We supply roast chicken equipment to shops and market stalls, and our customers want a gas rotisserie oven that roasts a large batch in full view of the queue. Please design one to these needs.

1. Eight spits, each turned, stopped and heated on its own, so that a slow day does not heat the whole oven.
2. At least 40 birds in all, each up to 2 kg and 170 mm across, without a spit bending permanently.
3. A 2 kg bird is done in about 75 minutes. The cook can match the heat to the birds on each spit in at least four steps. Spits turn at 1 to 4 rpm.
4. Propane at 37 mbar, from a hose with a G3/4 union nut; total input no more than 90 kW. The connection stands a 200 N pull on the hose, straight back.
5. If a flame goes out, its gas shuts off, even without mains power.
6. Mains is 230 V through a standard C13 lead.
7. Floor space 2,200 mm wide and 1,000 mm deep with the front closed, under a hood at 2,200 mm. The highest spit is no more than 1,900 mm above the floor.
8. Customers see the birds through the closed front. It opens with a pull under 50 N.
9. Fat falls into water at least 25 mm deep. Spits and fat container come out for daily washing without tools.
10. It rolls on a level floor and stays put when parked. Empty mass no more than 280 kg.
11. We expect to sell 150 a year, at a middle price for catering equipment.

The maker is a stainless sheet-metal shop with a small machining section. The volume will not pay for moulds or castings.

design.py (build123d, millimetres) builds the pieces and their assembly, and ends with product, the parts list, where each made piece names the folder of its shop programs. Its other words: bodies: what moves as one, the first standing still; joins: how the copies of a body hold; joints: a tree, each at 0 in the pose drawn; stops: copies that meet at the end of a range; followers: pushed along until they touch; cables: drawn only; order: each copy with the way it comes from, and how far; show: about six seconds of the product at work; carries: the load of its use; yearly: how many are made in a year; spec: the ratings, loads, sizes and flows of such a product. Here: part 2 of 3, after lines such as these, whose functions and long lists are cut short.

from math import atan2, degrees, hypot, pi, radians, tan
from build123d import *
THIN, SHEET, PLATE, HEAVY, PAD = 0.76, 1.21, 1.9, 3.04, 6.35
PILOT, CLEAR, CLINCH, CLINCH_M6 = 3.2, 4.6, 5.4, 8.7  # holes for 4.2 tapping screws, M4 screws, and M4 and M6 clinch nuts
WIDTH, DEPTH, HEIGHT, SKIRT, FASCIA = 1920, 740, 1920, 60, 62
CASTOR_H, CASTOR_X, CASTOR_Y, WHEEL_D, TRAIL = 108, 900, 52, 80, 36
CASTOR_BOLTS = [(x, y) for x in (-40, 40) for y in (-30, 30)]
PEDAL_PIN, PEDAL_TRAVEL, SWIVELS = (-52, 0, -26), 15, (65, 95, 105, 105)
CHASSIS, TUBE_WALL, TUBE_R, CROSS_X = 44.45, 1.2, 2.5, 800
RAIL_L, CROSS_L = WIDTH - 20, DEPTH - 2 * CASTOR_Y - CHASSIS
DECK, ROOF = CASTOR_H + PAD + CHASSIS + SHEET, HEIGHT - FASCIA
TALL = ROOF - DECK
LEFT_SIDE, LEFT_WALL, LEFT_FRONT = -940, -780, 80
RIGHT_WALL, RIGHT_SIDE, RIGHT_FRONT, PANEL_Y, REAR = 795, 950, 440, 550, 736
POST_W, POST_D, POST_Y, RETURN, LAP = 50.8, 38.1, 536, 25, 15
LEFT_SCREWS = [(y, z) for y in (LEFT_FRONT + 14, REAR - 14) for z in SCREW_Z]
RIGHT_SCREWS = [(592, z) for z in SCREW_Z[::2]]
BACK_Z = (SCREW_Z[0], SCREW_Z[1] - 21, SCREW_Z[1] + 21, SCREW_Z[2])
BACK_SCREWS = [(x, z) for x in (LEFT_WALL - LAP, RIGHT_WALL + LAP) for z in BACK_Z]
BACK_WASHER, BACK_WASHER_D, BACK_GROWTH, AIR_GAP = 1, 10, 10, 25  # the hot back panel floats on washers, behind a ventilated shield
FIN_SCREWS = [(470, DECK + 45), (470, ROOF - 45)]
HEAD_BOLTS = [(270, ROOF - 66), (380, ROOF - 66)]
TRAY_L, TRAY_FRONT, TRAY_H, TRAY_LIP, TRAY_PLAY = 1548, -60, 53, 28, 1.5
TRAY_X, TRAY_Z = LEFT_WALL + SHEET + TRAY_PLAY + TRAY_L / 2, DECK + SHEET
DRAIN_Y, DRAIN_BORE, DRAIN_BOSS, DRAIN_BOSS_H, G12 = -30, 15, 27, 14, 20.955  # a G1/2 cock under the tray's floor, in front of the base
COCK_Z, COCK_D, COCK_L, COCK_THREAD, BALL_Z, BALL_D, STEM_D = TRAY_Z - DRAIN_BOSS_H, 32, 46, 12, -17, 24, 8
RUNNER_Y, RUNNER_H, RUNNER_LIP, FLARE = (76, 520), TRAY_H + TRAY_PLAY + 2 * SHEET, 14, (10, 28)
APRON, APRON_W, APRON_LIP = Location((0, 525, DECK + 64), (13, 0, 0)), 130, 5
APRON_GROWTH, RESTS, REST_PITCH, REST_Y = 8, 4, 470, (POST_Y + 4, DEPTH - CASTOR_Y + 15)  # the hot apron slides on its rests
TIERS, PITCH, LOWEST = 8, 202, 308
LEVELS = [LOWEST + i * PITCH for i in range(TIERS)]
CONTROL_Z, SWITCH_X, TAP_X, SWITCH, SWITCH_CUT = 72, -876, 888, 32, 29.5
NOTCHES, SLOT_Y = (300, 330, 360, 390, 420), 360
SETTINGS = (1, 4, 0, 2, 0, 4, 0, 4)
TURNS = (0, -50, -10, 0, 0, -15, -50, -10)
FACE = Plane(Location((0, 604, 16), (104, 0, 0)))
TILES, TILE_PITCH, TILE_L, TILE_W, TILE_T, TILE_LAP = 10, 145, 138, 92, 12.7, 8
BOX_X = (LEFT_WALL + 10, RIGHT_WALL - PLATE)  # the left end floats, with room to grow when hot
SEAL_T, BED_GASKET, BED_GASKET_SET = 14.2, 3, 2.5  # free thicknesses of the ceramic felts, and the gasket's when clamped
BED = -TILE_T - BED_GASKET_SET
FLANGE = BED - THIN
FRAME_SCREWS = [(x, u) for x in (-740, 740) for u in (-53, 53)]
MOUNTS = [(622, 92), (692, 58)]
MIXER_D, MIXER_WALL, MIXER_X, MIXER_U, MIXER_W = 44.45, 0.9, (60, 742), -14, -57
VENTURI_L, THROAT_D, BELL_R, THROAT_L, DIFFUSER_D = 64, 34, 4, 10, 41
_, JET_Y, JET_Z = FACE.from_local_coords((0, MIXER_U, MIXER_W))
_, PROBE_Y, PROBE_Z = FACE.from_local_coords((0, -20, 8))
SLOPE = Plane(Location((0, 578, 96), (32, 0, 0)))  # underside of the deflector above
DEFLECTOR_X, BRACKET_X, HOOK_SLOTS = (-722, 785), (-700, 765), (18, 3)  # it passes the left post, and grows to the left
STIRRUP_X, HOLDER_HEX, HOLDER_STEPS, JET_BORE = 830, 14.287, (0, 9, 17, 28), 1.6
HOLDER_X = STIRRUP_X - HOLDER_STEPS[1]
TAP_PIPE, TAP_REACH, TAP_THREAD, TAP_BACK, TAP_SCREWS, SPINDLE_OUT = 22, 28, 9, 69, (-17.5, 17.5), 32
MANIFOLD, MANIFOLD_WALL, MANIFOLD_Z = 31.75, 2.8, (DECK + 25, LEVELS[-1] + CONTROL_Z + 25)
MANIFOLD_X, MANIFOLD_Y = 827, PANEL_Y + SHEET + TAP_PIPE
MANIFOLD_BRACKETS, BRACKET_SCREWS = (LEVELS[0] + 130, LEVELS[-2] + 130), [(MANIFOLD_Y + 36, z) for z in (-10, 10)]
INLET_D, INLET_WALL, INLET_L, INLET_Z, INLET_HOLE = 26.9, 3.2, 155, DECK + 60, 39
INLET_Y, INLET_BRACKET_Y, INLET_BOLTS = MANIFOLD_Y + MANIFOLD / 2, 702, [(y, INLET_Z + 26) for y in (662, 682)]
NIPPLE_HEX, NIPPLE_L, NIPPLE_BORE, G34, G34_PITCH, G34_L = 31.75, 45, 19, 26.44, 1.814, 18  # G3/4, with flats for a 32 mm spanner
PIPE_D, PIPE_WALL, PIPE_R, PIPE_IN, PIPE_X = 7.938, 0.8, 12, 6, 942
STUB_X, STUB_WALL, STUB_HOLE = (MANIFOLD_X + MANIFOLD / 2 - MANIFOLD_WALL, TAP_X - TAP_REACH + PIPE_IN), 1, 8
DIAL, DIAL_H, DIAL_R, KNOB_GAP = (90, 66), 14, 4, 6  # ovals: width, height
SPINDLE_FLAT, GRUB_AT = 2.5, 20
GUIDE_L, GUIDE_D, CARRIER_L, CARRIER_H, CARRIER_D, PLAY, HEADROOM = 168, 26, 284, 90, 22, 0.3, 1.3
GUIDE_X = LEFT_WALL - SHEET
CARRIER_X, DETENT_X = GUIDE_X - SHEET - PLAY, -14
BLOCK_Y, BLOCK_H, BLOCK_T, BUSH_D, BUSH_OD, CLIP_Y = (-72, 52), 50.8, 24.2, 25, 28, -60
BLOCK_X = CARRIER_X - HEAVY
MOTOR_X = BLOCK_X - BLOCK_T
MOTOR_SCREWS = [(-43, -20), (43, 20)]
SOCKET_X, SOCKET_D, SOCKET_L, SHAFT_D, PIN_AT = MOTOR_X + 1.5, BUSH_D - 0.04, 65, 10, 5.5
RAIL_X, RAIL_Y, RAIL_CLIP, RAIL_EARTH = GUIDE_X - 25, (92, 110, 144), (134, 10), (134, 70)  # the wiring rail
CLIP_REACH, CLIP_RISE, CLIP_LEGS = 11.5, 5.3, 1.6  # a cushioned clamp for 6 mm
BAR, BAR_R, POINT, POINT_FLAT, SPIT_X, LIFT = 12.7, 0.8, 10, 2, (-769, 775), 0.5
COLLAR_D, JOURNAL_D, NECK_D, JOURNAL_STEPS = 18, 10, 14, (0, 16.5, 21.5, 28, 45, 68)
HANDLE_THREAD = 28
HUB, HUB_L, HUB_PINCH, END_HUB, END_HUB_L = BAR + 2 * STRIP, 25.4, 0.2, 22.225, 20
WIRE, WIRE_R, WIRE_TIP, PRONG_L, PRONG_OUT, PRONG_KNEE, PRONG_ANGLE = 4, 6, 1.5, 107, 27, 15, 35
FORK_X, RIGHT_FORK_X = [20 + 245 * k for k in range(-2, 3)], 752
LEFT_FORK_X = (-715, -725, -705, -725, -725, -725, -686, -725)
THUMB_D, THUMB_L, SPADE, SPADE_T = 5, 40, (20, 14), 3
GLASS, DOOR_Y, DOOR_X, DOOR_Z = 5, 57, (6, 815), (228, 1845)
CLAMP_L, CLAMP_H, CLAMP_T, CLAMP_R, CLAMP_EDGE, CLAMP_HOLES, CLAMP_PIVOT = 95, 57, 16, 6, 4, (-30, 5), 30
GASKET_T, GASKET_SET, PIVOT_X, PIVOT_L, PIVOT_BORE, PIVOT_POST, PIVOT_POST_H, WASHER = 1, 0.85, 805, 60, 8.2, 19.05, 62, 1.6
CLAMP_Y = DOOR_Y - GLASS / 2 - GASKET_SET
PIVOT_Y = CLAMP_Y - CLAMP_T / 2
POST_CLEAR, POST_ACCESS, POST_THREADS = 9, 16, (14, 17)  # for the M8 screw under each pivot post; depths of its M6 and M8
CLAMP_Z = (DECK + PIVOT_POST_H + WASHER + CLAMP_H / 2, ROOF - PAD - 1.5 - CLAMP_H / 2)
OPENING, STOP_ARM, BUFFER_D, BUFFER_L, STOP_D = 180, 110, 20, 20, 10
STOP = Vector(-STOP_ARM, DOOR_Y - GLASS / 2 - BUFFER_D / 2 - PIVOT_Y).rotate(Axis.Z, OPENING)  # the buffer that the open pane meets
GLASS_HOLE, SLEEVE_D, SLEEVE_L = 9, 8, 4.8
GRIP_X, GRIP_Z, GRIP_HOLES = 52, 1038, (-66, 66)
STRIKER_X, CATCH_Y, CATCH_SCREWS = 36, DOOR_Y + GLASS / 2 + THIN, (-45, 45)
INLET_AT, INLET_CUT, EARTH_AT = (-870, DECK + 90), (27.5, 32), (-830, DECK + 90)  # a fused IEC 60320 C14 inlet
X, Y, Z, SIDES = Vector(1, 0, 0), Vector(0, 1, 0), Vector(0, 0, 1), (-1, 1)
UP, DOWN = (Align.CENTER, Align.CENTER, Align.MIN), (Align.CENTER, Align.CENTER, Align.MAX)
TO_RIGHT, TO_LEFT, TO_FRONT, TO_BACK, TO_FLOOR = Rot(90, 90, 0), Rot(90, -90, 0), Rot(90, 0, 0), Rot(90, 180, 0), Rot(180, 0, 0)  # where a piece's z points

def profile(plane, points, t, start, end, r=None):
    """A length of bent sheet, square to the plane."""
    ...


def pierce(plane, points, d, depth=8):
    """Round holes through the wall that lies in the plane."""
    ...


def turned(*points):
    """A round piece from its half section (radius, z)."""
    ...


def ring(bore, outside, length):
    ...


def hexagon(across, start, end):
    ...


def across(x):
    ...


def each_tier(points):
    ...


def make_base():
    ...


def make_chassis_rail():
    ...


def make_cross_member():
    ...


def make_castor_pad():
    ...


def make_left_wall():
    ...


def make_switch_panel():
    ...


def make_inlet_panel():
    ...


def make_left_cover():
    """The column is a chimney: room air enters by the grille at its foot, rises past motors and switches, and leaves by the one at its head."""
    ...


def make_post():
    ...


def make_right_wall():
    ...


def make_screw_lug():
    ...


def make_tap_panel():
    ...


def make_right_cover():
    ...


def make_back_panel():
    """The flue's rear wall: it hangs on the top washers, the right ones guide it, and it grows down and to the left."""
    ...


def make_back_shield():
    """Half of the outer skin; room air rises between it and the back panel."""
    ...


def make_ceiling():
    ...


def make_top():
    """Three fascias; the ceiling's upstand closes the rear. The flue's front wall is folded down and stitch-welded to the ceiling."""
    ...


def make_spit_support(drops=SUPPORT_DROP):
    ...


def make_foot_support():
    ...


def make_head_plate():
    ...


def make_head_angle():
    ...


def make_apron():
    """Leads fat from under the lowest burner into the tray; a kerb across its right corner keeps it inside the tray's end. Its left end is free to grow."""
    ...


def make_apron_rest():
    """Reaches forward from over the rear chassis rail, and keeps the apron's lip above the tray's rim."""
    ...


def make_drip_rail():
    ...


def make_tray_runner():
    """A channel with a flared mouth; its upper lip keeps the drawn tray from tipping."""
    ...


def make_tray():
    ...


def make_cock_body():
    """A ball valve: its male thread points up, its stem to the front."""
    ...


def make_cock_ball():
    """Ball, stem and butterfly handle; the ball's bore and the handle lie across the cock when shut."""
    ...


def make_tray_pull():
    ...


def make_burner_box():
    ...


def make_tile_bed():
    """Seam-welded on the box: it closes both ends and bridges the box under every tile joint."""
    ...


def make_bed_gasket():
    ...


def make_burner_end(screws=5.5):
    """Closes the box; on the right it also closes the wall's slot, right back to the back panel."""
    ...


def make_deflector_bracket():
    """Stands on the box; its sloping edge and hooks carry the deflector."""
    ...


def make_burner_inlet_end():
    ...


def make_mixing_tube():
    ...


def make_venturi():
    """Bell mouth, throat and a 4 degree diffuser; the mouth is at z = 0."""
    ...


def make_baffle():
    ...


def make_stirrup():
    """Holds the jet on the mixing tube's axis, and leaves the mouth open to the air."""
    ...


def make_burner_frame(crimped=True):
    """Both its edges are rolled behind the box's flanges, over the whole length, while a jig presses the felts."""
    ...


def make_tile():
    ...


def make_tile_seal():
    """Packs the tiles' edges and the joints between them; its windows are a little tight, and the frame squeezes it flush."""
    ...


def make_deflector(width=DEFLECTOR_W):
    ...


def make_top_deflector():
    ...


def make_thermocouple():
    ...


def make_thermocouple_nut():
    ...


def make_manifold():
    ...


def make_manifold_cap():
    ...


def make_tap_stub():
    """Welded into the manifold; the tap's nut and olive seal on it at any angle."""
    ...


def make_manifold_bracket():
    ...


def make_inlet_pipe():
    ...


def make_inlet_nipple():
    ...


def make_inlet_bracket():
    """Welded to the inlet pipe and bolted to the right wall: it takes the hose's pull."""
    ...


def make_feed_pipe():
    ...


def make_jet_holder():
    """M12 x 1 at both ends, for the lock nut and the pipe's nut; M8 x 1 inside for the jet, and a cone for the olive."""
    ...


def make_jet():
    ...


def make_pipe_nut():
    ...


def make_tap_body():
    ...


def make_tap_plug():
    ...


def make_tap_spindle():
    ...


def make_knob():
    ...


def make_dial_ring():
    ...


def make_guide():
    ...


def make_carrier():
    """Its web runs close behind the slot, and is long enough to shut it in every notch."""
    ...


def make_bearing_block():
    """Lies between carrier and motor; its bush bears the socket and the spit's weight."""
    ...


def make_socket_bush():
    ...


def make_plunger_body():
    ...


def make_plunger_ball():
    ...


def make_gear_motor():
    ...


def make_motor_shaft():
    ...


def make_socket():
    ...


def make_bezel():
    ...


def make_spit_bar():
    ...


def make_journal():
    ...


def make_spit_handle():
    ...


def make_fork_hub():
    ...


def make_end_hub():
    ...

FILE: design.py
def prong_path(hub, double):
    """Centre line of a fork wire that lies on a hub of this width."""
    y = (hub + WIRE) / 2
    half = [(PRONG_KNEE, y), (PRONG_KNEE + (PRONG_OUT - y) / tan(radians(PRONG_ANGLE)), PRONG_OUT), (PRONG_L, PRONG_OUT)]
    return ([(-x, y) for x, y in half[::-1]] if double else [(-END_HUB_L / 2, y)]) + half

def fork_wire(points):
    with BuildPart() as part:
        with BuildLine():
            path = FilletPolyline(points, radius=WIRE_R)
        with BuildSketch(across(points[0][0])):
            with Locations((points[0][1], 0)):
                Circle(WIRE / 2)
        sweep(path=path)
        ends = part.faces().filter_by(GeomType.PLANE)
        chamfer([end.edges()[0] for end in ends], WIRE_TIP)
    return part.part


def make_fork_wire():
    return fork_wire(prong_path(HUB, double=True))


def make_end_prong():
    return fork_wire(prong_path(END_HUB, double=False))


def make_thumb_screw():
    """Its long stem keeps the flat head clear of the bird."""
    r = THUMB_D / 2
    with BuildPart() as part:
        with BuildSketch(Plane.XZ):
            with Locations((0, SPADE[1] / 2)):
                Ellipse(SPADE[0] / 2, SPADE[1] / 2)
        extrude(amount=SPADE_T / 2, both=True)
        add(turned((0, -THUMB_L), (r - 0.5, -THUMB_L), (r, 0.5 - THUMB_L), (r, 1.5), (1, 5), (0, 5)))
    return part.part


# ---- Doors

def make_door_glass():
    """The right pane; the left one is the same, turned over."""
    with BuildPart() as part:
        with BuildSketch(Plane.XZ):
            with Locations((sum(DOOR_X) / 2, sum(DOOR_Z) / 2)):
                RectangleRounded(DOOR_X[1] - DOOR_X[0], DOOR_Z[1] - DOOR_Z[0], 2)
        extrude(amount=GLASS / 2, both=True)
        pierce(Plane.XZ, [(PIVOT_X - CLAMP_PIVOT + x, z) for x in CLAMP_HOLES for z in CLAMP_Z], GLASS_HOLE)
        pierce(Plane.XZ, [(GRIP_X, GRIP_Z + z) for z in GRIP_HOLES], GLASS_HOLE)
    return part.part


def clamp_layer(t, hole):
    with BuildPart() as part:
        with BuildSketch():
            RectangleRounded(CLAMP_L, CLAMP_H, CLAMP_R)
        extrude(amount=t)
        if hole:
            pierce(Plane.XY, [(x, 0) for x in CLAMP_HOLES], hole)
    return part.part


def make_clamp_body():
    with BuildPart() as part:
        add(clamp_layer(CLAMP_T, hole=None))
        fillet(part.edges().group_by(Axis.Z)[-1], CLAMP_EDGE)
        pierce(Plane.XZ, [(CLAMP_PIVOT, CLAMP_T / 2)], PIVOT_BORE, CLAMP_H)
        with Locations(*[(x, 0) for x in CLAMP_HOLES]):  # M5
            add(turned((0, 0), (2.5, 0), (2.5, 11.5), (2.1, 11.5), (2.1, 13), (0, 14.26)), mode=Mode.SUBTRACT)
    return part.part


def make_clamp_plate():
    return clamp_layer(HEAVY, 5.5)


def make_clamp_gasket():
    return clamp_layer(GASKET_T, 5.5)


def make_pivot_post():
    with BuildPart() as part:
        Box(PIVOT_POST, PIVOT_POST, PIVOT_POST_H, align=DOWN)
        for end, d, drill, deep in zip((Location(), Pos(0, 0, -PIVOT_POST_H) * TO_FLOOR), (6, 8), (5, 6.8), POST_THREADS):
            with Locations(end):
                add(turned((0, 0), (d / 2, 0), (d / 2, -deep), (drill / 2, -deep), (drill / 2, -deep - 4), (0, -deep - 4 - 0.3 * drill)), mode=Mode.SUBTRACT)
    return part.part


def make_pivot_plate():
    with BuildPart() as part:
        with BuildSketch():
            with Locations((STOP_ARM / 2, -2)):
                RectangleRounded(STOP_ARM + 44, 38, 4)
        extrude(amount=PAD / 2, both=True)
        pierce(Plane.XY, [(0, 0)], 6)
        pierce(Plane.XY, [STOP], 8)
    return part.part


def make_stop_buffer():
    return ring(STOP_D, BUFFER_D, BUFFER_L)


def make_shoulder_screw(d, length, thread, thread_l, head, height):
    with BuildPart() as part:
        add(turned((0, -thread_l), (thread / 2, -thread_l), (thread / 2, 0), (d / 2, 0), (d / 2, length), (head / 2, length), (head / 2, length + height), (0, length + height)))
        add(hexagon(d / 2, length + 0.4 * height, length + height), mode=Mode.SUBTRACT)
    return part.part


def make_door_handle():
    half = GRIP_HOLES[1]
    with BuildPart() as part:
        with BuildLine(Plane.YZ):
            path = FilletPolyline((-half, 0), (-half, 38), (half, 38), (half, 0), radius=20)
        with BuildSketch():
            with Locations((0, -half)):
                RectangleRounded(26, 17, 7)
        sweep(path=path)
        pierce(Plane.XY, [(0, y) for y in GRIP_HOLES], 6, 12)
    return part.part


def make_striker():
    y, top = GLASS / 2 + THIN, 2 * THIN
    return profile(Plane.YZ, [(y, -17), (y, top), (-y, top), (-y, -17)], THIN, -27, 27)


def make_catch():
    with BuildPart() as part:
        with Locations((0, 18)):
            Box(136, 36, 2, align=DOWN)
        with Locations((-STRIKER_X, 9), (STRIKER_X, 9)):
            Box(56, 18, 28, align=DOWN)
        pierce(Plane.XY, [(x, 28) for x in CATCH_SCREWS], CLEAR)
    return part.part


# ---- Electrical parts and castors

def snap_in(rim, cut, depth, tabs):
    """A panel unit with a rim, two snap wedges and 6.3 mm tabs."""
    with BuildPart() as part:
        Box(*rim, 2.2, align=UP)
        Box(cut[0] - 0.3, cut[1] - 0.3, depth, align=DOWN)
        with BuildSketch(Plane.XZ):
            Polygon((cut[0] / 2 - 0.2, -SHEET), (cut[0] / 2 - 0.2, -10), (cut[0] / 2 + 0.6, -SHEET), align=None)
            mirror(about=Plane.YZ)
        extrude(amount=4, both=True)
        with Locations(*[(x, y, -depth) for x, y in tabs]):
            Box(0.8, 6.3, 9, align=DOWN)
    return part.part


def make_switch_housing():
    with BuildPart() as part:
        add(snap_in((SWITCH, SWITCH), (SWITCH_CUT, SWITCH_CUT), 17, [(x, y) for x in (-6, 6) for y in (-8, 8)]))
        Box(24.4, 25.4, 12, mode=Mode.SUBTRACT)
        pierce(Plane.YZ, [(0, 0)], 1.3, 13)
    return part.part


def make_switch_rocker():
    with BuildPart() as part:
        with BuildSketch(Plane.YZ):
            Circle(12.5)
            Polygon((-13, -2), (13, -1), (13, 5), (0, 3), (-13, 3), align=None, mode=Mode.INTERSECT)
        extrude(amount=12, both=True)
        Cylinder(0.6, 25.8, rotation=(0, 90, 0))
    return part.part


def make_mains_inlet():
    with BuildPart() as part:
        add(snap_in((31, 36), INLET_CUT, 24, [(-7, 3), (7, 3), (0, 7)]))
        with Locations((0, 5, 2.2)):
            Box(24.6, 16.6, 16.5, align=DOWN, mode=Mode.SUBTRACT)
        with Locations((-7, 3, -14.3), (7, 3, -14.3), (0, 7, -14.3)):
            Box(2, 4, 15, align=UP)
    return part.part


def make_ring_terminal():
    with BuildPart() as part:
        with BuildSketch():
            Circle(4.2)
            with Locations((0, 9)):
                Rectangle(4, 14)
        extrude(amount=0.8)
        Hole(2.15)
    return part.part


def make_wiring_rail():
    """Carries a clip and an earth screw for each motor's leads."""
    foot, riser, edge = RAIL_Y
    with BuildPart() as part:
        add(profile(Plane.XY, [(GUIDE_X, foot), (GUIDE_X, riser), (RAIL_X + SHEET, riser), (RAIL_X + SHEET, edge)], SHEET, LOWEST - 20, ROOF - 40))
        pierce(across(RAIL_X), each_tier([RAIL_CLIP, RAIL_EARTH]), CLINCH)
    return part.part


def make_cable_clip():
    """The screw is at the origin, and the leads run along y."""
    with BuildPart() as part:
        with BuildSketch(Plane.XZ):
            with Locations((-6, 0)):
                Rectangle(CLIP_REACH + 6, CLIP_LEGS, align=Align.MIN)
            with Locations((CLIP_REACH, CLIP_RISE)):
                Circle(CLIP_RISE)
                Circle(3, mode=Mode.SUBTRACT)
        extrude(amount=6, both=True)
        Hole(2.65)
    return part.part


def make_castor_plate():
    with BuildPart() as part:
        with BuildSketch():
            RectangleRounded(100, 85, 7)
        extrude(amount=-3)
        add(turned((0, -3), (24, -3), (30, -7.5), (6, -7.5), (6, -15.7), (9, -15.7), (9, -18), (0, -18)))  # upper race and king pin
        pierce(Plane.XY, CASTOR_BOLTS, 9)
    return part.part


def make_castor_fork():
    axle = (-TRAIL, WHEEL_D / 2 - CASTOR_H)
    with BuildPart() as part:
        with BuildSketch(Plane.XZ):
            Polygon((22, -13), (-26, -13), (-30, -20), (-58, -21), (-58, -31), (-47, -70), (-40, -80), (-28, -78), (16, -36), align=None)
            fillet(vertices().sort_by(Axis.Y)[:2], 6)
        extrude(amount=22.5, both=True)
        Box(200, 40, 200, mode=Mode.SUBTRACT)
        add(turned((6.1, -7.7), (30, -7.7), (32, -13), (32, -15.5), (6.1, -15.5)))  # lower race
        with Locations(Location((axle[0], 0, axle[1]), (90, 0, 0))):
            Cylinder(5, 60)
            add(hexagon(16, 22.5, 28))
            add(hexagon(16, -28, -22.5))
        with Locations(Location(PEDAL_PIN, (90, 0, 0))):
            Cylinder(2.5, 47)
    return part.part


def make_castor_wheel():
    r = WHEEL_D / 2
    return turned((5.1, -19.8), (11, -19.8), (11, -8), (29, -9), (31, -15), (r - 3, -15), (r, -10), (r, 10), (r - 3, 15), (31, 15), (29, 9), (11, 8), (11, 19.8), (5.1, 19.8))


def make_castor_pedal():
    """Trodden down, its shoe bears on the wheel's tread."""
    axle = Vector(-TRAIL - PEDAL_PIN[0], WHEEL_D / 2 - CASTOR_H - PEDAL_PIN[2]).rotate(Axis.Z, -PEDAL_TRAVEL)
    shoe = axle + Vector(0, WHEEL_D / 2).rotate(Axis.Z, 35)
    with BuildPart() as part:
        with BuildSketch(Plane.XZ):
            Circle(4)
            Polygon((0, 3), (-20, 1), (-48, -2), (-48, -4.5), (-21, -2), (shoe.X, shoe.Y), (-15, -2.5), (0, -3), align=None)
            Circle(2.6, mode=Mode.SUBTRACT)
        extrude(amount=19.6, both=True)
    return part.part


# ---- Standard fasteners

def make_pan_screw(d, length, head=8, height=3.1, point=0.5):
    with BuildPart() as part:
        add(turned((0, -length), (max(d / 2 - point, 0.4), -length), (d / 2, point - length), (d / 2, 0), (head / 2, 0), (head / 2, height / 2), (0.3 * head, height), (0, height)))
        with Locations((0, 0, height)):
            Box(4, 0.9, 3.6, mode=Mode.SUBTRACT)
            Box(0.9, 4, 3.6, mode=Mode.SUBTRACT)
    return part.part


def make_button_screw(d, length, head, height, key):
    with BuildPart() as part:
        add(turned((0, -length), (d / 2, -length), (d / 2, 0), (head / 2, 0), (0.45 * head, 0.4 * height), (0.22 * head, height), (0, height)))
        add(hexagon(key, 0.8, height), mode=Mode.SUBTRACT)
    return part.part


def make_cap_screw(d, length, head, key):
    with BuildPart() as part:
        add(turned((0, -length), (d / 2, -length), (d / 2, 0), (head / 2, 0), (head / 2, d), (0, d)))
        add(hexagon(key, d / 2, d), mode=Mode.SUBTRACT)
    return part.part

def make_set_screw(d, length):
    with BuildPart() as part:
        add(turned((0, -length), (0.39 * d, -length), (d / 2, 0.12 * d - length), (d / 2, 0), (0, 0)))
        add(hexagon(d / 2, -6, 0), mode=Mode.SUBTRACT)
    return part.part


def make_clinch_nut(d=4, shank=CLINCH, body=7.9, height=2):
    return turned((d / 2, -0.9), (shank / 2, -0.9), (shank / 2, 0), (body / 2, 0), (body / 2, height), (d / 2, height))


def make_bolt(d, length, flats, height):
    with BuildPart() as part:
        Cylinder(d / 2, length, align=DOWN)
        add(hexagon(flats, 0, height))
    return part.part


def make_nut(d, flats, height):
    with BuildPart() as part:
        add(hexagon(flats, 0, height))
        Hole(d / 2)
    return part.part


def make_dome_nut():
    with BuildPart() as part:
        add(hexagon(10, 0, 4.8))
        add(turned((0, 0), (4.75, 0), (4.75, 7.25), (0, 7.25)))
        with Locations((0, 0, 7.25)):
            Sphere(4.75)
        Cylinder(3, 7.2, align=UP, mode=Mode.SUBTRACT)
    return part.part


corners = [Pos(s * CASTOR_X, y, CASTOR_H) for y in (CASTOR_Y, DEPTH - CASTOR_Y) for s in SIDES]
swivels = [corner * Rot(0, 0, turn) for corner, turn in zip(corners, SWIVELS)]
axles = [swivel * Pos(-TRAIL, 0, WHEEL_D / 2 - CASTOR_H) * TO_FRONT for swivel in swivels]

if __name__ == "__main__":
    tiers = [Pos(0, 0, z) for z in LEVELS]
    faces = [tier * FACE.location for tier in tiers]
    taps = [tier * Pos(TAP_X, PANEL_Y + SHEET, CONTROL_Z) * TO_FRONT for tier in tiers]
    knobs = [tap * Pos(0, 0, SHEET + KNOB_GAP) for tap in taps]
    holders = [tier * Pos(HOLDER_X, JET_Y, JET_Z) * TO_RIGHT for tier in tiers]
    pipe_place = Pos(PIPE_X, MANIFOLD_Y, CONTROL_Z) * Rot(degrees(atan2(JET_Z - CONTROL_Z, JET_Y - MANIFOLD_Y)), 0, 0)
    switches = [tier * Pos(SWITCH_X, LEFT_FRONT, CONTROL_Z) * TO_FRONT for tier in tiers]

    axes = [tier * Pos(0, NOTCHES[k], 0) for tier, k in zip(tiers, SETTINGS)]
    motors = [axis * Pos(MOTOR_X, 0, 0) * TO_RIGHT for axis in axes]
    blocks = [axis * Pos(BLOCK_X, 0, 0) * TO_RIGHT for axis in axes]
    detents = [axis * Pos(CARRIER_X + DETENT_X, 0, -CARRIER_H / 2) * TO_FLOOR for axis in axes]
    motor_clips = [axis * Pos(MOTOR_X, CLIP_Y, 0) * TO_LEFT for axis in axes]
    rail_clips = [tier * Pos(RAIL_X, *RAIL_CLIP) * TO_LEFT for tier in tiers]
    spits = [axis * Rot(turn, 0, 0) for axis, turn in zip(axes, TURNS)]
    sockets = [spit * Pos(SOCKET_X, 0, 0) * TO_RIGHT for spit in spits]
    handles = [spit * Pos(SPIT_X[1] + JOURNAL_STEPS[4], 0, 0) * TO_RIGHT for spit in spits]
    forks = [spit * Pos(x, 0, 0) for spit in spits for x in FORK_X]
    end_forks = [spit * Pos(x, 0, 0) * Rot(0, flip, 0) for spit, left in zip(spits, LEFT_FORK_X) for x, flip in ((left, 0), (RIGHT_FORK_X, 180))]
    clamps = [Pos(s * (PIVOT_X - CLAMP_PIVOT), CLAMP_Y, z) * TO_FRONT * Rot(0, 0, 90 - 90 * s) for s in SIDES for z in CLAMP_Z]
    clamp_stack = 2 * GASKET_SET + GLASS + HEAVY
    grips = [Pos(s * GRIP_X, DOOR_Y - GLASS / 2 - WASHER, GRIP_Z) * TO_FRONT for s in SIDES]
    buffers = [Pos(s * (PIVOT_X + STOP.X), PIVOT_Y + STOP.Y, ROOF - PAD) * TO_FLOOR for s in SIDES]
    earth = Pos(EARTH_AT[0], REAR, EARTH_AT[1])
    earth_seats = [earth * Pos(0, -SHEET, 0) * TO_FRONT] + [tier * Pos(RAIL_X, *RAIL_EARTH) * TO_LEFT * Rot(0, 0, 180) for tier in tiers]

    def copies(piece, places):
        return [place * piece for place in places]

    tapping, m4_nut = make_pan_screw(4.2, 9.5, height=3.5, point=3.4), make_nut(4, 7, 3.2)
    m4x6, m4x8, m4x20, m4x25, m4x30 = [make_pan_screw(4, length) for length in (6, 8, 20, 25, 30)]
    castor_plate, castor_fork, castor_wheel = make_castor_plate(), make_castor_fork(), make_castor_wheel()

    assembly = Compound(children=[
        Pos(0, DEPTH / 2, DECK) * TO_FLOOR * make_base(),  # Base-1
        *copies(make_chassis_rail(), [Pos(-RAIL_L / 2, y, DECK - SHEET - CHASSIS / 2) * TO_RIGHT for y in (CASTOR_Y, DEPTH - CASTOR_Y)]),  # Chassis rail
        *copies(make_cross_member(), [Pos(x, (DEPTH + CROSS_L) / 2, DECK - SHEET - CHASSIS / 2) * TO_FRONT for x in (-CROSS_X, CROSS_X)]),  # Cross member
        *copies(make_castor_pad(), corners),  # Castor pad
        *copies(castor_plate, corners[:2]),  # Front castor plate
        *copies(castor_fork, swivels[:2]),  # Front castor fork
        *copies(castor_wheel, axles[:2]),  # Front castor wheel
        *copies(make_castor_pedal(), [swivel * Pos(PEDAL_PIN) for swivel in swivels[:2]]),  # Front castor pedal
        *copies(castor_plate, corners[2:]),  # Rear castor plate
        *copies(castor_fork, swivels[2:]),  # Rear castor fork
        *copies(castor_wheel, axles[2:]),  # Rear castor wheel
        *copies(make_bolt(8, 10, 13, 5.3), [corner * Pos(x, y, -3) * TO_FLOOR for corner in corners for x, y in CASTOR_BOLTS]),  # Castor bolt
        Location() * make_left_wall(),  # Left wall-1
        Location() * make_switch_panel(),  # Switch panel-1
        Location() * make_inlet_panel(),  # Inlet panel-1
        Location() * make_left_cover(),  # Left cover-1
        *copies(make_post(), [Pos(LEFT_WALL + POST_W / 2, POST_Y + POST_D / 2, DECK), Pos(RIGHT_WALL + PLATE + POST_D / 2, PANEL_Y - POST_W / 2, DECK) * Rot(0, 0, 90)]),  # Post
        Location() * make_right_wall(),  # Right wall-1
        *copies(make_screw_lug(), [Pos(x, REAR, z) * TO_BACK for x, z in BACK_SCREWS[4:]]),  # Screw lug
        Location() * make_tap_panel(),  # Tap panel-1
        Location() * make_right_cover(),  # Right cover-1
        Location() * make_back_panel(),  # Back panel-1
        *copies(ring(5.3, BACK_WASHER_D, BACK_WASHER), [Pos(x, REAR, z) * TO_BACK for x, z in BACK_SCREWS]),  # Back washer
        *copies(make_back_shield(), [Pos(0, 0, z - BACK_Z[0]) for z in BACK_Z[::2]]),  # Back shield
        Pos(0, 0, ROOF) * make_ceiling(),  # Ceiling-1
        Pos(0, 0, HEIGHT) * Rot(0, 180, 0) * make_top(),  # Top-1
        tiers[0] * make_foot_support(),  # Foot support-1
        *copies(make_spit_support(), tiers[1:]),  # Spit support
        Location() * make_head_plate(),  # Head plate-1
        Location() * make_head_angle(),  # Head angle-1
        *copies(make_bolt(6, 10, 10, 4), [Pos(RIGHT_WALL - 2 * PLATE, y, z) * TO_LEFT for y, z in HEAD_BOLTS]),  # Head bolt
        *copies(make_dome_nut(), [Pos(RIGHT_WALL, y, z) * TO_RIGHT for y, z in HEAD_BOLTS]),  # Dome nut
        APRON * make_apron(),  # Apron-1
        *copies(make_apron_rest(), GridLocations(REST_PITCH, 0, RESTS, 1)),  # Apron rest
        Location() * make_drip_rail(),  # Drip rail-1
        *copies(make_tray_runner(), [Pos(x, 0, DECK + RUNNER_H / 2) * Rot(0, turn, 0) for x, turn in ((LEFT_WALL, 0), (2 * TRAY_X - LEFT_WALL, 180))]),  # Tray runner
        Pos(TRAY_X, (TRAY_FRONT + POST_Y) / 2, TRAY_Z) * make_tray(),  # Tray-1
        Pos(TRAY_X, TRAY_FRONT, TRAY_Z) * make_tray_pull(),  # Tray pull-1
        Pos(TRAY_X, DRAIN_Y, COCK_Z) * ring(G12, DRAIN_BOSS, DRAIN_BOSS_H),  # Drain boss-1
        Pos(TRAY_X, DRAIN_Y, COCK_Z) * make_cock_body(),  # Drain cock body-1
        Pos(TRAY_X, DRAIN_Y, COCK_Z + BALL_Z) * TO_FRONT * make_cock_ball(),  # Drain cock ball-1
        *copies(tapping, [Pos(LEFT_SIDE, y, z) * TO_LEFT for y, z in LEFT_SCREWS]),  # Left cover screw
        *copies(tapping, [Pos(RIGHT_SIDE, y, z) * TO_RIGHT for y, z in RIGHT_SCREWS]),  # Right cover screw
        *copies(tapping, [Pos(x, REAR + BACK_WASHER + (THIN if x < 0 else 2 * THIN), z) * TO_BACK for x, z in BACK_SCREWS]),  # Back screw
        *copies(tapping, [Pos(RIGHT_WALL + PLATE, y, z) * TO_RIGHT for y, z in FIN_SCREWS]),  # Wall screw
        *copies(make_burner_box(), faces),  # Burner box
        *copies(make_burner_end(), [tier * Pos(BOX_X[0] - PLATE, 0, 0) for tier in tiers]),  # Burner end
        *copies(make_burner_inlet_end(), [tier * Pos(BOX_X[1], 0, 0) for tier in tiers]),  # Burner inlet end
        *copies(make_mixing_tube(), [tier * Pos(MIXER_X[0], JET_Y, JET_Z) * TO_RIGHT for tier in tiers]),  # Mixing tube
        *copies(make_venturi(), [tier * Pos(MIXER_X[1] + VENTURI_L, JET_Y, JET_Z) * TO_RIGHT for tier in tiers]),  # Venturi
        *copies(make_baffle(), faces),  # Baffle
        *copies(make_stirrup(), [tier * Pos(STIRRUP_X, JET_Y, JET_Z) for tier in tiers]),  # Stirrup
        *copies(make_deflector_bracket(), [tier * Pos(x, 0, 0) for tier in tiers for x in BRACKET_X]),  # Deflector bracket
        *copies(make_tile_bed(), [face * Pos(0, 0, BED - THIN / 2) for face in faces]),  # Tile bed
        *copies(make_bed_gasket(), [face * Pos(0, 0, BED + BED_GASKET_SET / 2) for face in faces]),  # Bed gasket
        *copies(make_tile_seal(), [face * Pos(0, 0, -TILE_T / 2 - 0.25) for face in faces]),  # Tile seal
        *copies(make_tile(), [face * Pos((k - (TILES - 1) / 2) * TILE_PITCH, 0, 0) for face in faces for k in range(TILES)]),  # Tile
        *copies(make_burner_frame(), faces),  # Burner frame
        *copies(m4x25, [face * Pos(x, u, THIN) for face in faces for x, u in FRAME_SCREWS]),  # Frame screw
        *copies(m4_nut, [face * Pos(x, u, FLANGE - THIN) * TO_FLOOR for face in faces for x, u in FRAME_SCREWS]),  # Frame nut
        *copies(make_clinch_nut(), [Pos(GUIDE_X, y, z) * TO_LEFT for y, z in each_tier(MOUNTS)]),  # Clinch nut
        *copies(m4x20, [Pos(GUIDE_X - 2, y, z) * TO_LEFT for y, z in each_tier(MOUNTS)]),  # Burner stud
        *copies(m4x8, [Pos(RIGHT_WALL + PLATE, y, z) * TO_RIGHT for y, z in each_tier(MOUNTS)]),  # Burner screw
        *copies(make_deflector(), [tier * SLOPE.location for tier in tiers[:-1]]),  # Deflector
        tiers[-1] * SLOPE.location * make_top_deflector(),  # Top deflector-1
        *copies(make_thermocouple(), [tier * Pos(RIGHT_WALL, PROBE_Y, PROBE_Z) * TO_RIGHT for tier in tiers]),  # Thermocouple
        *copies(make_thermocouple_nut(), [tap * Pos(0, 0, -TAP_BACK) * TO_FLOOR for tap in taps]),  # Thermocouple nut
        Pos(MANIFOLD_X, MANIFOLD_Y, MANIFOLD_Z[0]) * make_manifold(),  # Manifold-1
        *copies(make_manifold_cap(), [Pos(MANIFOLD_X, MANIFOLD_Y, z) for z in (MANIFOLD_Z[0] - HEAVY, MANIFOLD_Z[1])]),  # Manifold cap
        *copies(make_tap_stub(), [tier * Pos(STUB_X[0], MANIFOLD_Y, CONTROL_Z) * TO_RIGHT for tier in tiers]),  # Tap stub
        *copies(make_manifold_bracket(), [Pos(0, 0, z) for z in MANIFOLD_BRACKETS]),  # Manifold bracket
        *copies(tapping, [Pos(RIGHT_WALL + 2 * PLATE, y, level + z) * TO_RIGHT for level in MANIFOLD_BRACKETS for y, z in BRACKET_SCREWS]),  # Bracket screw
        Pos(MANIFOLD_X, INLET_Y, INLET_Z) * TO_BACK * make_inlet_pipe(),  # Inlet pipe-1
        Pos(MANIFOLD_X, INLET_Y + INLET_L, INLET_Z) * TO_BACK * make_inlet_nipple(),  # Inlet nipple-1
        Location() * make_inlet_bracket(),  # Inlet bracket-1
        *copies(make_clinch_nut(6, CLINCH_M6, 11, 4), [Pos(RIGHT_WALL, y, z) * TO_LEFT for y, z in INLET_BOLTS]),  # Wall nut
        *copies(ring(6.4, 18, WASHER), [Pos(RIGHT_WALL + PLATE + HEAVY, y, z) * TO_RIGHT for y, z in INLET_BOLTS]),  # Inlet washer
        *copies(make_bolt(6, 12, 10, 4), [Pos(RIGHT_WALL + PLATE + HEAVY + WASHER, y, z) * TO_RIGHT for y, z in INLET_BOLTS]),  # Inlet bolt
        *copies(make_tap_body(), taps),  # Gas tap body
        *copies(make_tap_plug(), taps),  # Gas tap plug
        *copies(make_tap_spindle(), taps),  # Gas tap spindle
        *copies(m4x6, [tap * Pos(x, 0, SHEET) for tap in taps for x in TAP_SCREWS]),  # Tap screw
        *copies(make_knob(), knobs),  # Knob
        *copies(make_set_screw(5, 16), [knob * Pos(0, -SPINDLE_FLAT - 16, GRUB_AT) * TO_FRONT for knob in knobs]),  # Knob screw
        *copies(make_dial_ring(), knobs),  # Dial ring
        *copies(make_feed_pipe(), [tier * pipe_place for tier in tiers]),  # Feed pipe
        *copies(make_pipe_nut(), [place for tap, holder in zip(taps, holders) for place in (*[tap * Pos(s * TAP_REACH, 0, -TAP_PIPE) * Rot(0, 90 * s, 0) for s in SIDES], holder * Pos(0, 0, HOLDER_STEPS[3]))]),  # Pipe nut
        *copies(make_jet_holder(), holders),  # Jet holder
        *copies(make_nut(12, 18, 6), [holder * Pos(0, 0, HOLDER_STEPS[1] - PLATE) * TO_FLOOR for holder in holders]),  # Holder nut
        *copies(make_jet(), [holder * TO_FLOOR for holder in holders]),  # Gas jet
        *copies(make_guide(), [tier * Pos(GUIDE_X, SLOT_Y, 0) for tier in tiers]),  # Guide
        *copies(make_bezel(), [tier * Pos(LEFT_WALL, SLOT_Y, 0) * TO_RIGHT for tier in tiers]),  # Bezel
        *copies(make_carrier(), [axis * Pos(CARRIER_X, 0, 0) for axis in axes]),  # Carrier
        *copies(make_bearing_block(), blocks),  # Bearing block
        *copies(make_socket_bush(), blocks),  # Socket bush
        *copies(make_plunger_body(), detents),  # Plunger body
        *copies(make_plunger_ball(), detents),  # Plunger ball

        *copies(make_gear_motor(), motors),  # Gear motor
        *copies(make_motor_shaft(), [spit * Pos(MOTOR_X, 0, 0) * TO_RIGHT for spit in spits]),  # Motor shaft
        *copies(m4x30, [axis * Pos(MOTOR_X - 3, y, z) * TO_LEFT for axis in axes for y, z in MOTOR_SCREWS]),  # Motor screw
        Location() * make_wiring_rail(),  # Wiring rail-1
        *copies(make_cable_clip(), motor_clips + rail_clips),  # Cable clip
        *copies(make_pan_screw(5, 10, 9.5, 3.7), [clip * Pos(0, 0, CLIP_LEGS) for clip in motor_clips]),  # Clip screw
        *copies(make_clinch_nut(), [Pos(RAIL_X + SHEET, y, z) * TO_RIGHT for y, z in each_tier([RAIL_CLIP, RAIL_EARTH])]),  # Rail nut
        *copies(m4x8, [clip * Pos(0, 0, CLIP_LEGS) for clip in rail_clips]),  # Rail screw
        *copies(make_socket(), sockets),  # Socket
        *copies(ring(2.4, 4, 24), [socket * Pos(0, 12, PIN_AT) * TO_FRONT for socket in sockets]),  # Spring pin
        *copies(make_spit_bar(), [spit * Pos(SPIT_X[0], 0, 0) for spit in spits]),  # Spit bar
        *copies(make_journal(), [spit * Pos(SPIT_X[1], 0, 0) * TO_RIGHT for spit in spits]),  # Journal
        *copies(make_spit_handle(), handles),  # Spit handle
        *copies(make_fork_hub(), [fork * TO_RIGHT for fork in forks]),  # Fork hub
        *copies(make_fork_wire(), [fork * Rot(a, 0, 0) for fork in forks for a in (90, -90)]),  # Fork wire
        *copies(make_end_hub(), [fork * Rot(0, 90, 0) for fork in end_forks]),  # End hub
        *copies(make_end_prong(), [fork * Rot(a, 0, 0) for fork in end_forks for a in (90, -90)]),  # End prong

        *copies(make_thumb_screw(), [fork * Pos(0, -BAR / 2 - THUMB_L, 0) * TO_FRONT for fork in end_forks]),  # Thumb screw
        *copies(make_switch_housing(), switches),  # Switch housing
        *copies(make_switch_rocker(), switches),  # Switch rocker
        Pos(INLET_AT[0], REAR, INLET_AT[1]) * TO_BACK * make_mains_inlet(),  # Mains inlet-1
        *copies(m4x8, [earth * TO_BACK] + [seat * Pos(0, 0, 1.3) for seat in earth_seats[1:]]),  # Earth screw
        *copies(ring(4.3, 8, 0.5), earth_seats),  # Earth lock washer
        *copies(make_ring_terminal(), [seat * Pos(0, 0, 0.5) for seat in earth_seats]),  # Ring terminal
        earth_seats[0] * Pos(0, 0, 1.3) * m4_nut,  # Earth nut-1
        *copies(make_door_glass(), [Pos(0, DOOR_Y, 0) * Rot(0, 0, 90 - 90 * s) for s in SIDES]),  # Door glass
        *copies(make_clamp_body(), clamps),  # Clamp body
        *copies(make_clamp_gasket(), [clamp * Pos(0, 0, z) for clamp in clamps for z in (-GASKET_T, -2 * GASKET_SET - GLASS)]),  # Clamp gasket
        *copies(make_clamp_plate(), [clamp * Pos(0, 0, -clamp_stack) for clamp in clamps]),  # Clamp plate
        *copies(make_button_screw(5, 20, 9.5, 2.75, 3), [clamp * Pos(x, 0, -clamp_stack) * TO_FLOOR for clamp in clamps for x in CLAMP_HOLES]),  # Clamp screw
        *copies(ring(5.1, SLEEVE_D, SLEEVE_L), [clamp * Pos(x, 0, -GASKET_SET - (GLASS + SLEEVE_L) / 2) for clamp in clamps for x in CLAMP_HOLES]),  # Clamp sleeve
        *copies(make_door_handle(), grips),  # Door handle
        *copies(ring(6.1, SLEEVE_D, SLEEVE_L), [grip * Pos(0, y, -WASHER - (GLASS + SLEEVE_L) / 2) for grip in grips for y in GRIP_HOLES]),  # Handle sleeve
        *copies(ring(6.4, 12, WASHER), [grip * Pos(0, y, z) for grip in grips for z in (-WASHER, -2 * WASHER - GLASS) for y in GRIP_HOLES]),  # Handle washer
        *copies(make_button_screw(6, 16, 10.5, 3.3, 4), [grip * Pos(0, y, -2 * WASHER - GLASS) * TO_FLOOR for grip in grips for y in GRIP_HOLES]),  # Handle screw
        *copies(make_striker(), [Pos(s * STRIKER_X, DOOR_Y, DOOR_Z[1]) for s in SIDES]),  # Striker
        Pos(0, CATCH_Y, ROOF) * make_catch(),  # Catch-1
        *copies(tapping, [Pos(x, CATCH_Y + 28, ROOF - 2) * TO_FLOOR for x in CATCH_SCREWS]),  # Catch screw
        *copies(make_pivot_post(), [Pos(s * PIVOT_X, PIVOT_Y, DECK + PIVOT_POST_H) for s in SIDES]),  # Pivot post
        *copies(make_cap_screw(8, 16, 13, 6), [Pos(s * PIVOT_X, PIVOT_Y, DECK - SHEET - TUBE_WALL) * TO_FLOOR for s in SIDES]),  # Post screw
        *copies(make_pivot_plate(), [Pos(s * PIVOT_X, PIVOT_Y, ROOF - PAD / 2) * Rot(0, 90 - 90 * s, 0) for s in SIDES]),  # Pivot plate
        *copies(make_shoulder_screw(STOP_D, BUFFER_L, 8, 13, 16, 7), buffers),  # Stop pin
        *copies(make_stop_buffer(), buffers),  # Stop buffer
        *copies(ring(8.4, 16, WASHER), [Pos(s * PIVOT_X, PIVOT_Y, DECK + PIVOT_POST_H) for s in SIDES]),  # Thrust washer
        *copies(make_shoulder_screw(8, PIVOT_L, 6, 11, 13, 5.5), [Pos(s * PIVOT_X, PIVOT_Y, 0) * end for s in SIDES for end in (Pos(0, 0, DECK + PIVOT_POST_H), Pos(0, 0, ROOF - PAD) * TO_FLOOR)]),  # Pivot screw
    ])


def made(name, material="stainless steel 304", finish="stainless steel", **more):
    return {name: {"folder": name.lower().replace(" ", "_"), "material": material, "finish": finish, **more}}


def bought(name, sold_as, material="stainless steel", finish="stainless steel", **more):
    return {name: {"bought": sold_as, "material": material, "finish": finish, **more}}


def thread(male, d, pitch, start, end):
    """A thread between two points, or between two heights on the z axis."""
    start, end = [p if isinstance(p, tuple) else (0, 0, p) for p in (start, end)]
    return {"male": male, "d": d, "pitch": pitch, "from": start, "to": end}


def of(name, i, n=1):
    """The n copies of a piece that belong to tier, door or castor i."""
    return [f"{name}-{n * i + k + 1}" for k in range(n)]


def every(name, n=TIERS):
    return of(name, 0, n)


def put(names, way, travel=30, **more):
    return {"put": [names] if isinstance(names, str) else names, "from": list(way), "travel": travel, **more}


BRAKED, UNBRAKED = "catering castor with tread pedal, black 80 mm wheel, 200 kg", "catering castor, black 80 mm wheel, 200 kg"
TAP = "gas tap M12x1, flame failure, spindle 8, 12 kW"
MOTOR = "shaded-pole gear motor 230 V, 15 W, 2.5 rpm, 10 N m, class H, with thermal fuse"
ROCKER = "lit rocker switch 32 x 32, amber, 2-pole, 16 A, 230 V, T125"
PLUNGER = "ball plunger M6 x 14, slot, steel, 7 to 14 N"
KNOB = "gas tap knob with red dial skirt, 90 x 66, for an 8 mm D spindle"
COCK = "stainless ball valve G1/2, male and female, bore 15, PTFE seats, butterfly handle"

pieces = {}
for name in ("Base", "Chassis rail", "Cross member", "Castor pad", "Left wall", "Switch panel", "Inlet panel", "Left cover", "Post", "Right wall", "Screw lug", "Tap panel", "Right cover", "Back panel", "Ceiling", "Top",
             "Foot support", "Spit support", "Head plate", "Head angle", "Apron", "Apron rest", "Drip rail", "Tray", "Tray pull", "Burner box", "Burner end", "Burner inlet end", "Mixing tube", "Baffle", "Stirrup",
             "Back shield", "Tray runner", "Venturi", "Deflector bracket", "Tile bed", "Tap stub", "Manifold bracket", "Inlet pipe", "Inlet bracket", "Wiring rail",
             "Manifold", "Manifold cap", "Guide", "Fork wire", "End hub", "End prong", "Clamp plate", "Pivot plate"):
    pieces |= made(name)
for name, sold_as in {"Castor bolt": "ISO4017 M8x10", "Head bolt": "ISO4017 M6x10", "Dome nut": "DIN1587 M6", "Left cover screw": "TAPPING 4.2x9.5", "Right cover screw": "TAPPING 4.2x9.5",
                      "Back screw": "TAPPING 4.2x9.5", "Wall screw": "TAPPING 4.2x9.5", "Catch screw": "TAPPING 4.2x9.5", "Frame screw": "ISO7045 M4x25", "Frame nut": "ISO4032 M4",
                      "Post screw": "ISO4762 M8x16", "Burner stud": "ISO7045 M4x20", "Knob screw": "ISO4026 M5x16",
                      "Burner screw": "ISO7045 M4x8", "Motor screw": "ISO7045 M4x30", "Earth screw": "ISO7045 M4x8", "Tap screw": "ISO7045 M4x6", "Earth nut": "ISO4032 M4",
                      "Holder nut": "ISO4035 M12x1", "Clamp screw": "ISO7380 M5x20", "Handle screw": "ISO7380 M6x16",
                      "Back washer": "ISO7089 M5", "Bracket screw": "TAPPING 4.2x9.5", "Rail screw": "ISO7045 M4x8", "Clip screw": "ISO7045 M5x10", "Inlet bolt": "ISO4017 M6x12"}.items():
    pieces |= bought(name, sold_as)
for name, d in (("Clinch nut", 4), ("Rail nut", 4), ("Wall nut", 6)):  # the age-hardened type (32 HRC) that is made for 304 sheet
    pieces |= bought(name, f"CLINCH M{d}", "hardened stainless steel A286")
pieces |= {
    **made("Deflector", "steel DC01", "#2e3338 enamel"),
    **made("Top deflector", "steel DC01", "#2e3338 enamel"),
    **made("Bezel", finish="polished stainless steel"),
    **made("Feed pipe", "copper", "copper"),
    **made("Carrier", "galvanised steel DX51D", "zinc steel"),
    **made("Bearing block", "aluminium 6061-T6", "aluminium", threads=[thread(False, 5, 0.8, (CLIP_Y, 0, 0), (CLIP_Y, 0, -BLOCK_T))]),
    **made("Burner frame", set=True),
    **made("Inlet nipple", threads=[thread(True, G34, G34_PITCH, NIPPLE_L - G34_L, NIPPLE_L)]),
    **made("Pivot post", threads=[thread(False, 6, 1, 0, -POST_THREADS[0]), thread(False, 8, 1.25, -PIVOT_POST_H, POST_THREADS[1] - PIVOT_POST_H)]),
    **made("Spit bar", "stainless steel 304, cold-drawn"),  # certified yield at least 350 MPa
    **made("Fork hub", flexible=True),
    **made("Socket", "stainless steel 303"),
    **made("Journal", threads=[thread(True, 10, 1.5, JOURNAL_STEPS[4] + 3, JOURNAL_STEPS[5])]),
    **made("Clamp body", "aluminium 6061-T6", "aluminium"),
    **made("Clamp gasket", "silicone", "light grey rubber"),
    **made("Stop buffer", "silicone", "light grey rubber"),
    **made("Striker", "stainless steel 430"),
    **bought("Front castor plate", BRAKED, "zinc steel", "zinc steel", grams=260),
    **bought("Front castor fork", BRAKED, "zinc steel", "zinc steel", grams=330),
    **bought("Front castor wheel", BRAKED, "PA6", "black plastic", grams=120),
    **bought("Front castor pedal", BRAKED, "zinc steel", "blackened steel", grams=50),
    **bought("Rear castor plate", UNBRAKED, "zinc steel", "zinc steel", grams=260),
    **bought("Rear castor fork", UNBRAKED, "zinc steel", "zinc steel", grams=330),
    **bought("Rear castor wheel", UNBRAKED, "PA6", "black plastic", grams=120),
    **bought("Tile", "perforated cordierite burner tile 138 x 92 x 12.7", "ceramic", "#e6cdb8 ceramic", grams=140),
    **bought("Tile seal", "ceramic fibre felt burner gasket, 1260 C", "ceramic fibre felt", "white felt", grams=150),
    **bought("Bed gasket", "ceramic fibre felt gasket 3 mm, 1260 C", "ceramic fibre felt", "white felt", grams=55),
    **bought("Thermocouple", "gas thermocouple 320 mm, probe M6x0.75", grams=20, threads=[thread(True, 6, 0.75, -8, 0)]),
    **bought("Thermocouple nut", "thermocouple nut M8x1", "brass", "brass", grams=5, threads=[thread(True, 8, 1, -7, 0)]),
    **bought("Gas tap body", TAP, "aluminium", "aluminium", grams=150, threads=[
        thread(False, 8, 1, -TAP_BACK, 7 - TAP_BACK), *[thread(False, 4, 0.7, (x, 0, 0), (x, 0, -4)) for x in TAP_SCREWS],
        *[thread(True, 12, 1, (s * TAP_REACH, 0, -TAP_PIPE), (s * (TAP_REACH - TAP_THREAD), 0, -TAP_PIPE)) for s in (-1, 1)]]),
    **bought("Gas tap plug", TAP, "brass", "brass", grams=18),
    **bought("Gas tap spindle", TAP, "steel", "zinc steel", grams=11),
    **bought("Knob", KNOB, "bakelite", "black plastic", grams=35, threads=[thread(False, 5, 0.8, (0, -SPINDLE_FLAT, GRUB_AT), (0, -SPINDLE_FLAT - 16, GRUB_AT))]),
    **bought("Dial ring", KNOB, "melamine", "#ee2a24 plastic", grams=20),
    **bought("Jet holder", "bulkhead gas jet holder M12x1, for an M8x1 jet", "brass", "brass", grams=19, threads=[
        thread(True, 12, 1, *HOLDER_STEPS[:2]), thread(True, 12, 1, *HOLDER_STEPS[2:]), thread(False, 8, 1, 0, 8)]),
    **bought("Pipe nut", "compression nut M12x1 with olive, for 5/16 inch tube", "brass", "brass", grams=10, threads=[thread(False, 12, 1, -8, 0)]),
    **bought("Gas jet", f"gas jet M8x1, {JET_BORE:.2f} mm", "brass", "brass", grams=5, threads=[thread(True, 8, 1, -6, 0)]),  # 10 kW gross on propane at 37 mbar
    **bought("Plunger body", PLUNGER, "mild steel", "blackened steel", grams=2.4, threads=[thread(True, 6, 1, -14, 0)]),
    **bought("Plunger ball", PLUNGER, "hardened steel", "hardened steel", grams=0.2),
    **bought("Gear motor", MOTOR, "zinc steel", "zinc steel", grams=700),
    **bought("Motor shaft", MOTOR, "steel", "steel", grams=25),
    **bought("Socket bush", "flanged composite bush 25 x 28 x 16.5, flange 35", "mild steel strip with sintered bronze and PTFE lining", "tin-plated steel", grams=19),
    **bought("Cable clip", "stainless cable clamp for 6 mm, silicone cushion, 200 C", grams=5),
    **bought("Spit handle", "phenolic cylindrical handle 25 x 138, M10 insert", "bakelite", "black plastic", grams=100, threads=[thread(False, 10, 1.5, 0, HANDLE_THREAD)]),
    **bought("Spring pin", "slotted spring pin ISO 8752 4 x 24, stainless", grams=1.4),
    **bought("Thumb screw", "spade-head thumb screw M5 x 40, stainless", grams=10, threads=[thread(True, THUMB_D, 0.8, -THUMB_L, 0)]),
    **bought("Switch housing", ROCKER, "PA6", "black plastic", grams=13),
    **bought("Switch rocker", ROCKER, "PC", "#f7b21b plastic", grams=4),
    **bought("Mains inlet", "IEC appliance inlet C14, 10 A, with fuse, snap-in, 1.2 mm panel", "PA6", "black plastic", grams=17),
    **bought("Earth lock washer", "serrated lock washer DIN 6798 A M4, stainless"),
    **bought("Inlet washer", "wide washer ISO 7093 M6, 6.4 x 18 x 1.6, stainless"),
    **bought("Drain boss", "weld-on half socket G1/2, stainless", threads=[thread(False, G12, G34_PITCH, 0, DRAIN_BOSS_H)]),
    **bought("Drain cock body", COCK, threads=[thread(True, G12, G34_PITCH, 0, COCK_THREAD), thread(False, G12, G34_PITCH, -COCK_L, COCK_THREAD - COCK_L)]),
    **bought("Drain cock ball", COCK),
    **bought("Ring terminal", "ring terminal M4, 1.5 mm2, bare", "copper", "tin", grams=0.6),
    **bought("Door glass", "toughened glass 809 x 1617 x 5, edges ground, drilled", "glass", "clear", grams=16350),
    **bought("Door handle", "bridge handle, 132 centres, M6 inserts", "bakelite", "#2b2f33 plastic", grams=90, threads=[thread(False, 6, 1, (0, y, 0), (0, y, 12)) for y in GRIP_HOLES]),
    **bought("Handle washer", "ptfe washer M6, 6.4 x 12 x 1.6", "PTFE", "white plastic", grams=0.3),
    **bought("Clamp sleeve", "ptfe sleeve M5, 5.1 x 8 x 4.8", "PTFE", "white plastic", grams=0.3),
    **bought("Handle sleeve", "ptfe sleeve M6, 6.1 x 8 x 4.8", "PTFE", "white plastic", grams=0.2),
    **bought("Thrust washer", "ptfe washer M8, 8.4 x 16 x 1.6", "PTFE", "white plastic", grams=0.5),
    **bought("Catch", "double magnetic catch, stainless, 2 x 20 N, 250 C", grams=160),
    **bought("Pivot screw", "shoulder screw 8 x 60, M6, stainless", grams=31, threads=[thread(True, 6, 1, -11, 0)]),
    **bought("Stop pin", "shoulder screw 10 x 20, M8, stainless", grams=27, threads=[thread(True, 8, 1.25, -13, 0)]),
}

bodies, joints, stops, followers, cables, flows = {"frame": []}, [], [], [], [], []


def joint(name, kind, on, moving, at, axis, **more):
    """A joint, and the body of the same name that it moves."""
    bodies[name] = moving
    joints.append({"name": name, "type": kind, "on": on, "moves": name, "at": list(at), "axis": list(axis), **more})


def wire(colour, *through, d=2.5):
    cables.append({"d": d, "finish": colour, "through": [[body, list(at), list(way)] for body, at, way in through]})


# The cabinet: TIG seams and spot welds
UPRIGHTS = ["Left wall-1", "Switch panel-1", "Inlet panel-1", "Right wall-1", "Tap panel-1"]
joins = [[b, a, "weld"] for a, others in {
    "Base-1": [*every("Chassis rail", 2), *every("Cross member", 2), *every("Post", 2), *every("Tray runner", 2), *every("Apron rest", RESTS), *UPRIGHTS, "Foot support-1"],
    "Chassis rail-1": [*every("Cross member", 2), *of("Castor pad", 0, 2)],
    "Chassis rail-2": [*every("Cross member", 2), *of("Castor pad", 1, 2)],
    "Left wall-1": ["Switch panel-1", "Inlet panel-1", "Post-1", "Drip rail-1", "Wiring rail-1", *every("Guide"), *every("Bezel")],
    "Right wall-1": ["Post-2", "Apron-1", *every("Screw lug", 4), *every("Spit support", TIERS - 1)],
    "Tap panel-1": ["Post-2"],
    "Ceiling-1": [*UPRIGHTS, "Top-1", "Head angle-1", *every("Post", 2), *every("Pivot plate", 2)],
    "Tray-1": ["Tray pull-1", "Drain boss-1"],
    "Manifold-1": ["Inlet pipe-1", *every("Manifold cap", 2), *every("Manifold bracket", 2), *every("Tap stub")],
    "Inlet pipe-1": ["Inlet nipple-1", "Inlet bracket-1"],
}.items() for b in others] + [["Mains inlet-1", "Inlet panel-1", "snap"]]
joins += [[nut, "Left wall-1", "press"] for nut in every("Clinch nut", 2 * TIERS)] + [[nut, "Right wall-1", "press"] for nut in every("Wall nut", 2)]
joins += [[nut, "Wiring rail-1", "press"] for nut in every("Rail nut", 2 * TIERS)]

order = [
    {"put": ["Base-1"]}, put(every("Chassis rail", 2), -Z, 70), put(every("Cross member", 2), -Z, 70), put(every("Castor pad", 4), -Z),
    put(["Left wall-1", "Right wall-1"], Z), {"group": "rail", "steps": [{"put": ["Wiring rail-1"]}, put(every("Rail nut", 2 * TIERS), X)]}, put("@rail", -X), put(every("Wall nut", 2), -X),
    put(["Switch panel-1", "Inlet panel-1"], -X, 170), put(every("Post", 2), Z, TALL), put(["Tap panel-1", *every("Screw lug", 4)], X, 160),
    put(every("Guide"), -X, 170), put(every("Clinch nut", 2 * TIERS), -X, 170), put([*every("Bezel"), "Drip rail-1"], X), put(["Foot support-1", *every("Spit support", TIERS - 1)], -X),
    put(every("Tray runner", 2), -Y, 550), put(every("Apron rest", RESTS), Z), put("Apron-1", Z, TALL), put("Ceiling-1", Z), put(["Head angle-1", *every("Pivot plate", 2)], -Z), put("Top-1", Z, 70),
    {"put": ["Head plate-1"], "path": [[0, 0, -25], [0, -520, 0]]}, put(every("Head bolt", 2), -X), put(every("Dome nut", 2) + every("Wall screw", 2), X),
    put(every("Pivot post", 2), Z), put(every("Post screw", 2), -Z, 70),  # with thread lock
]
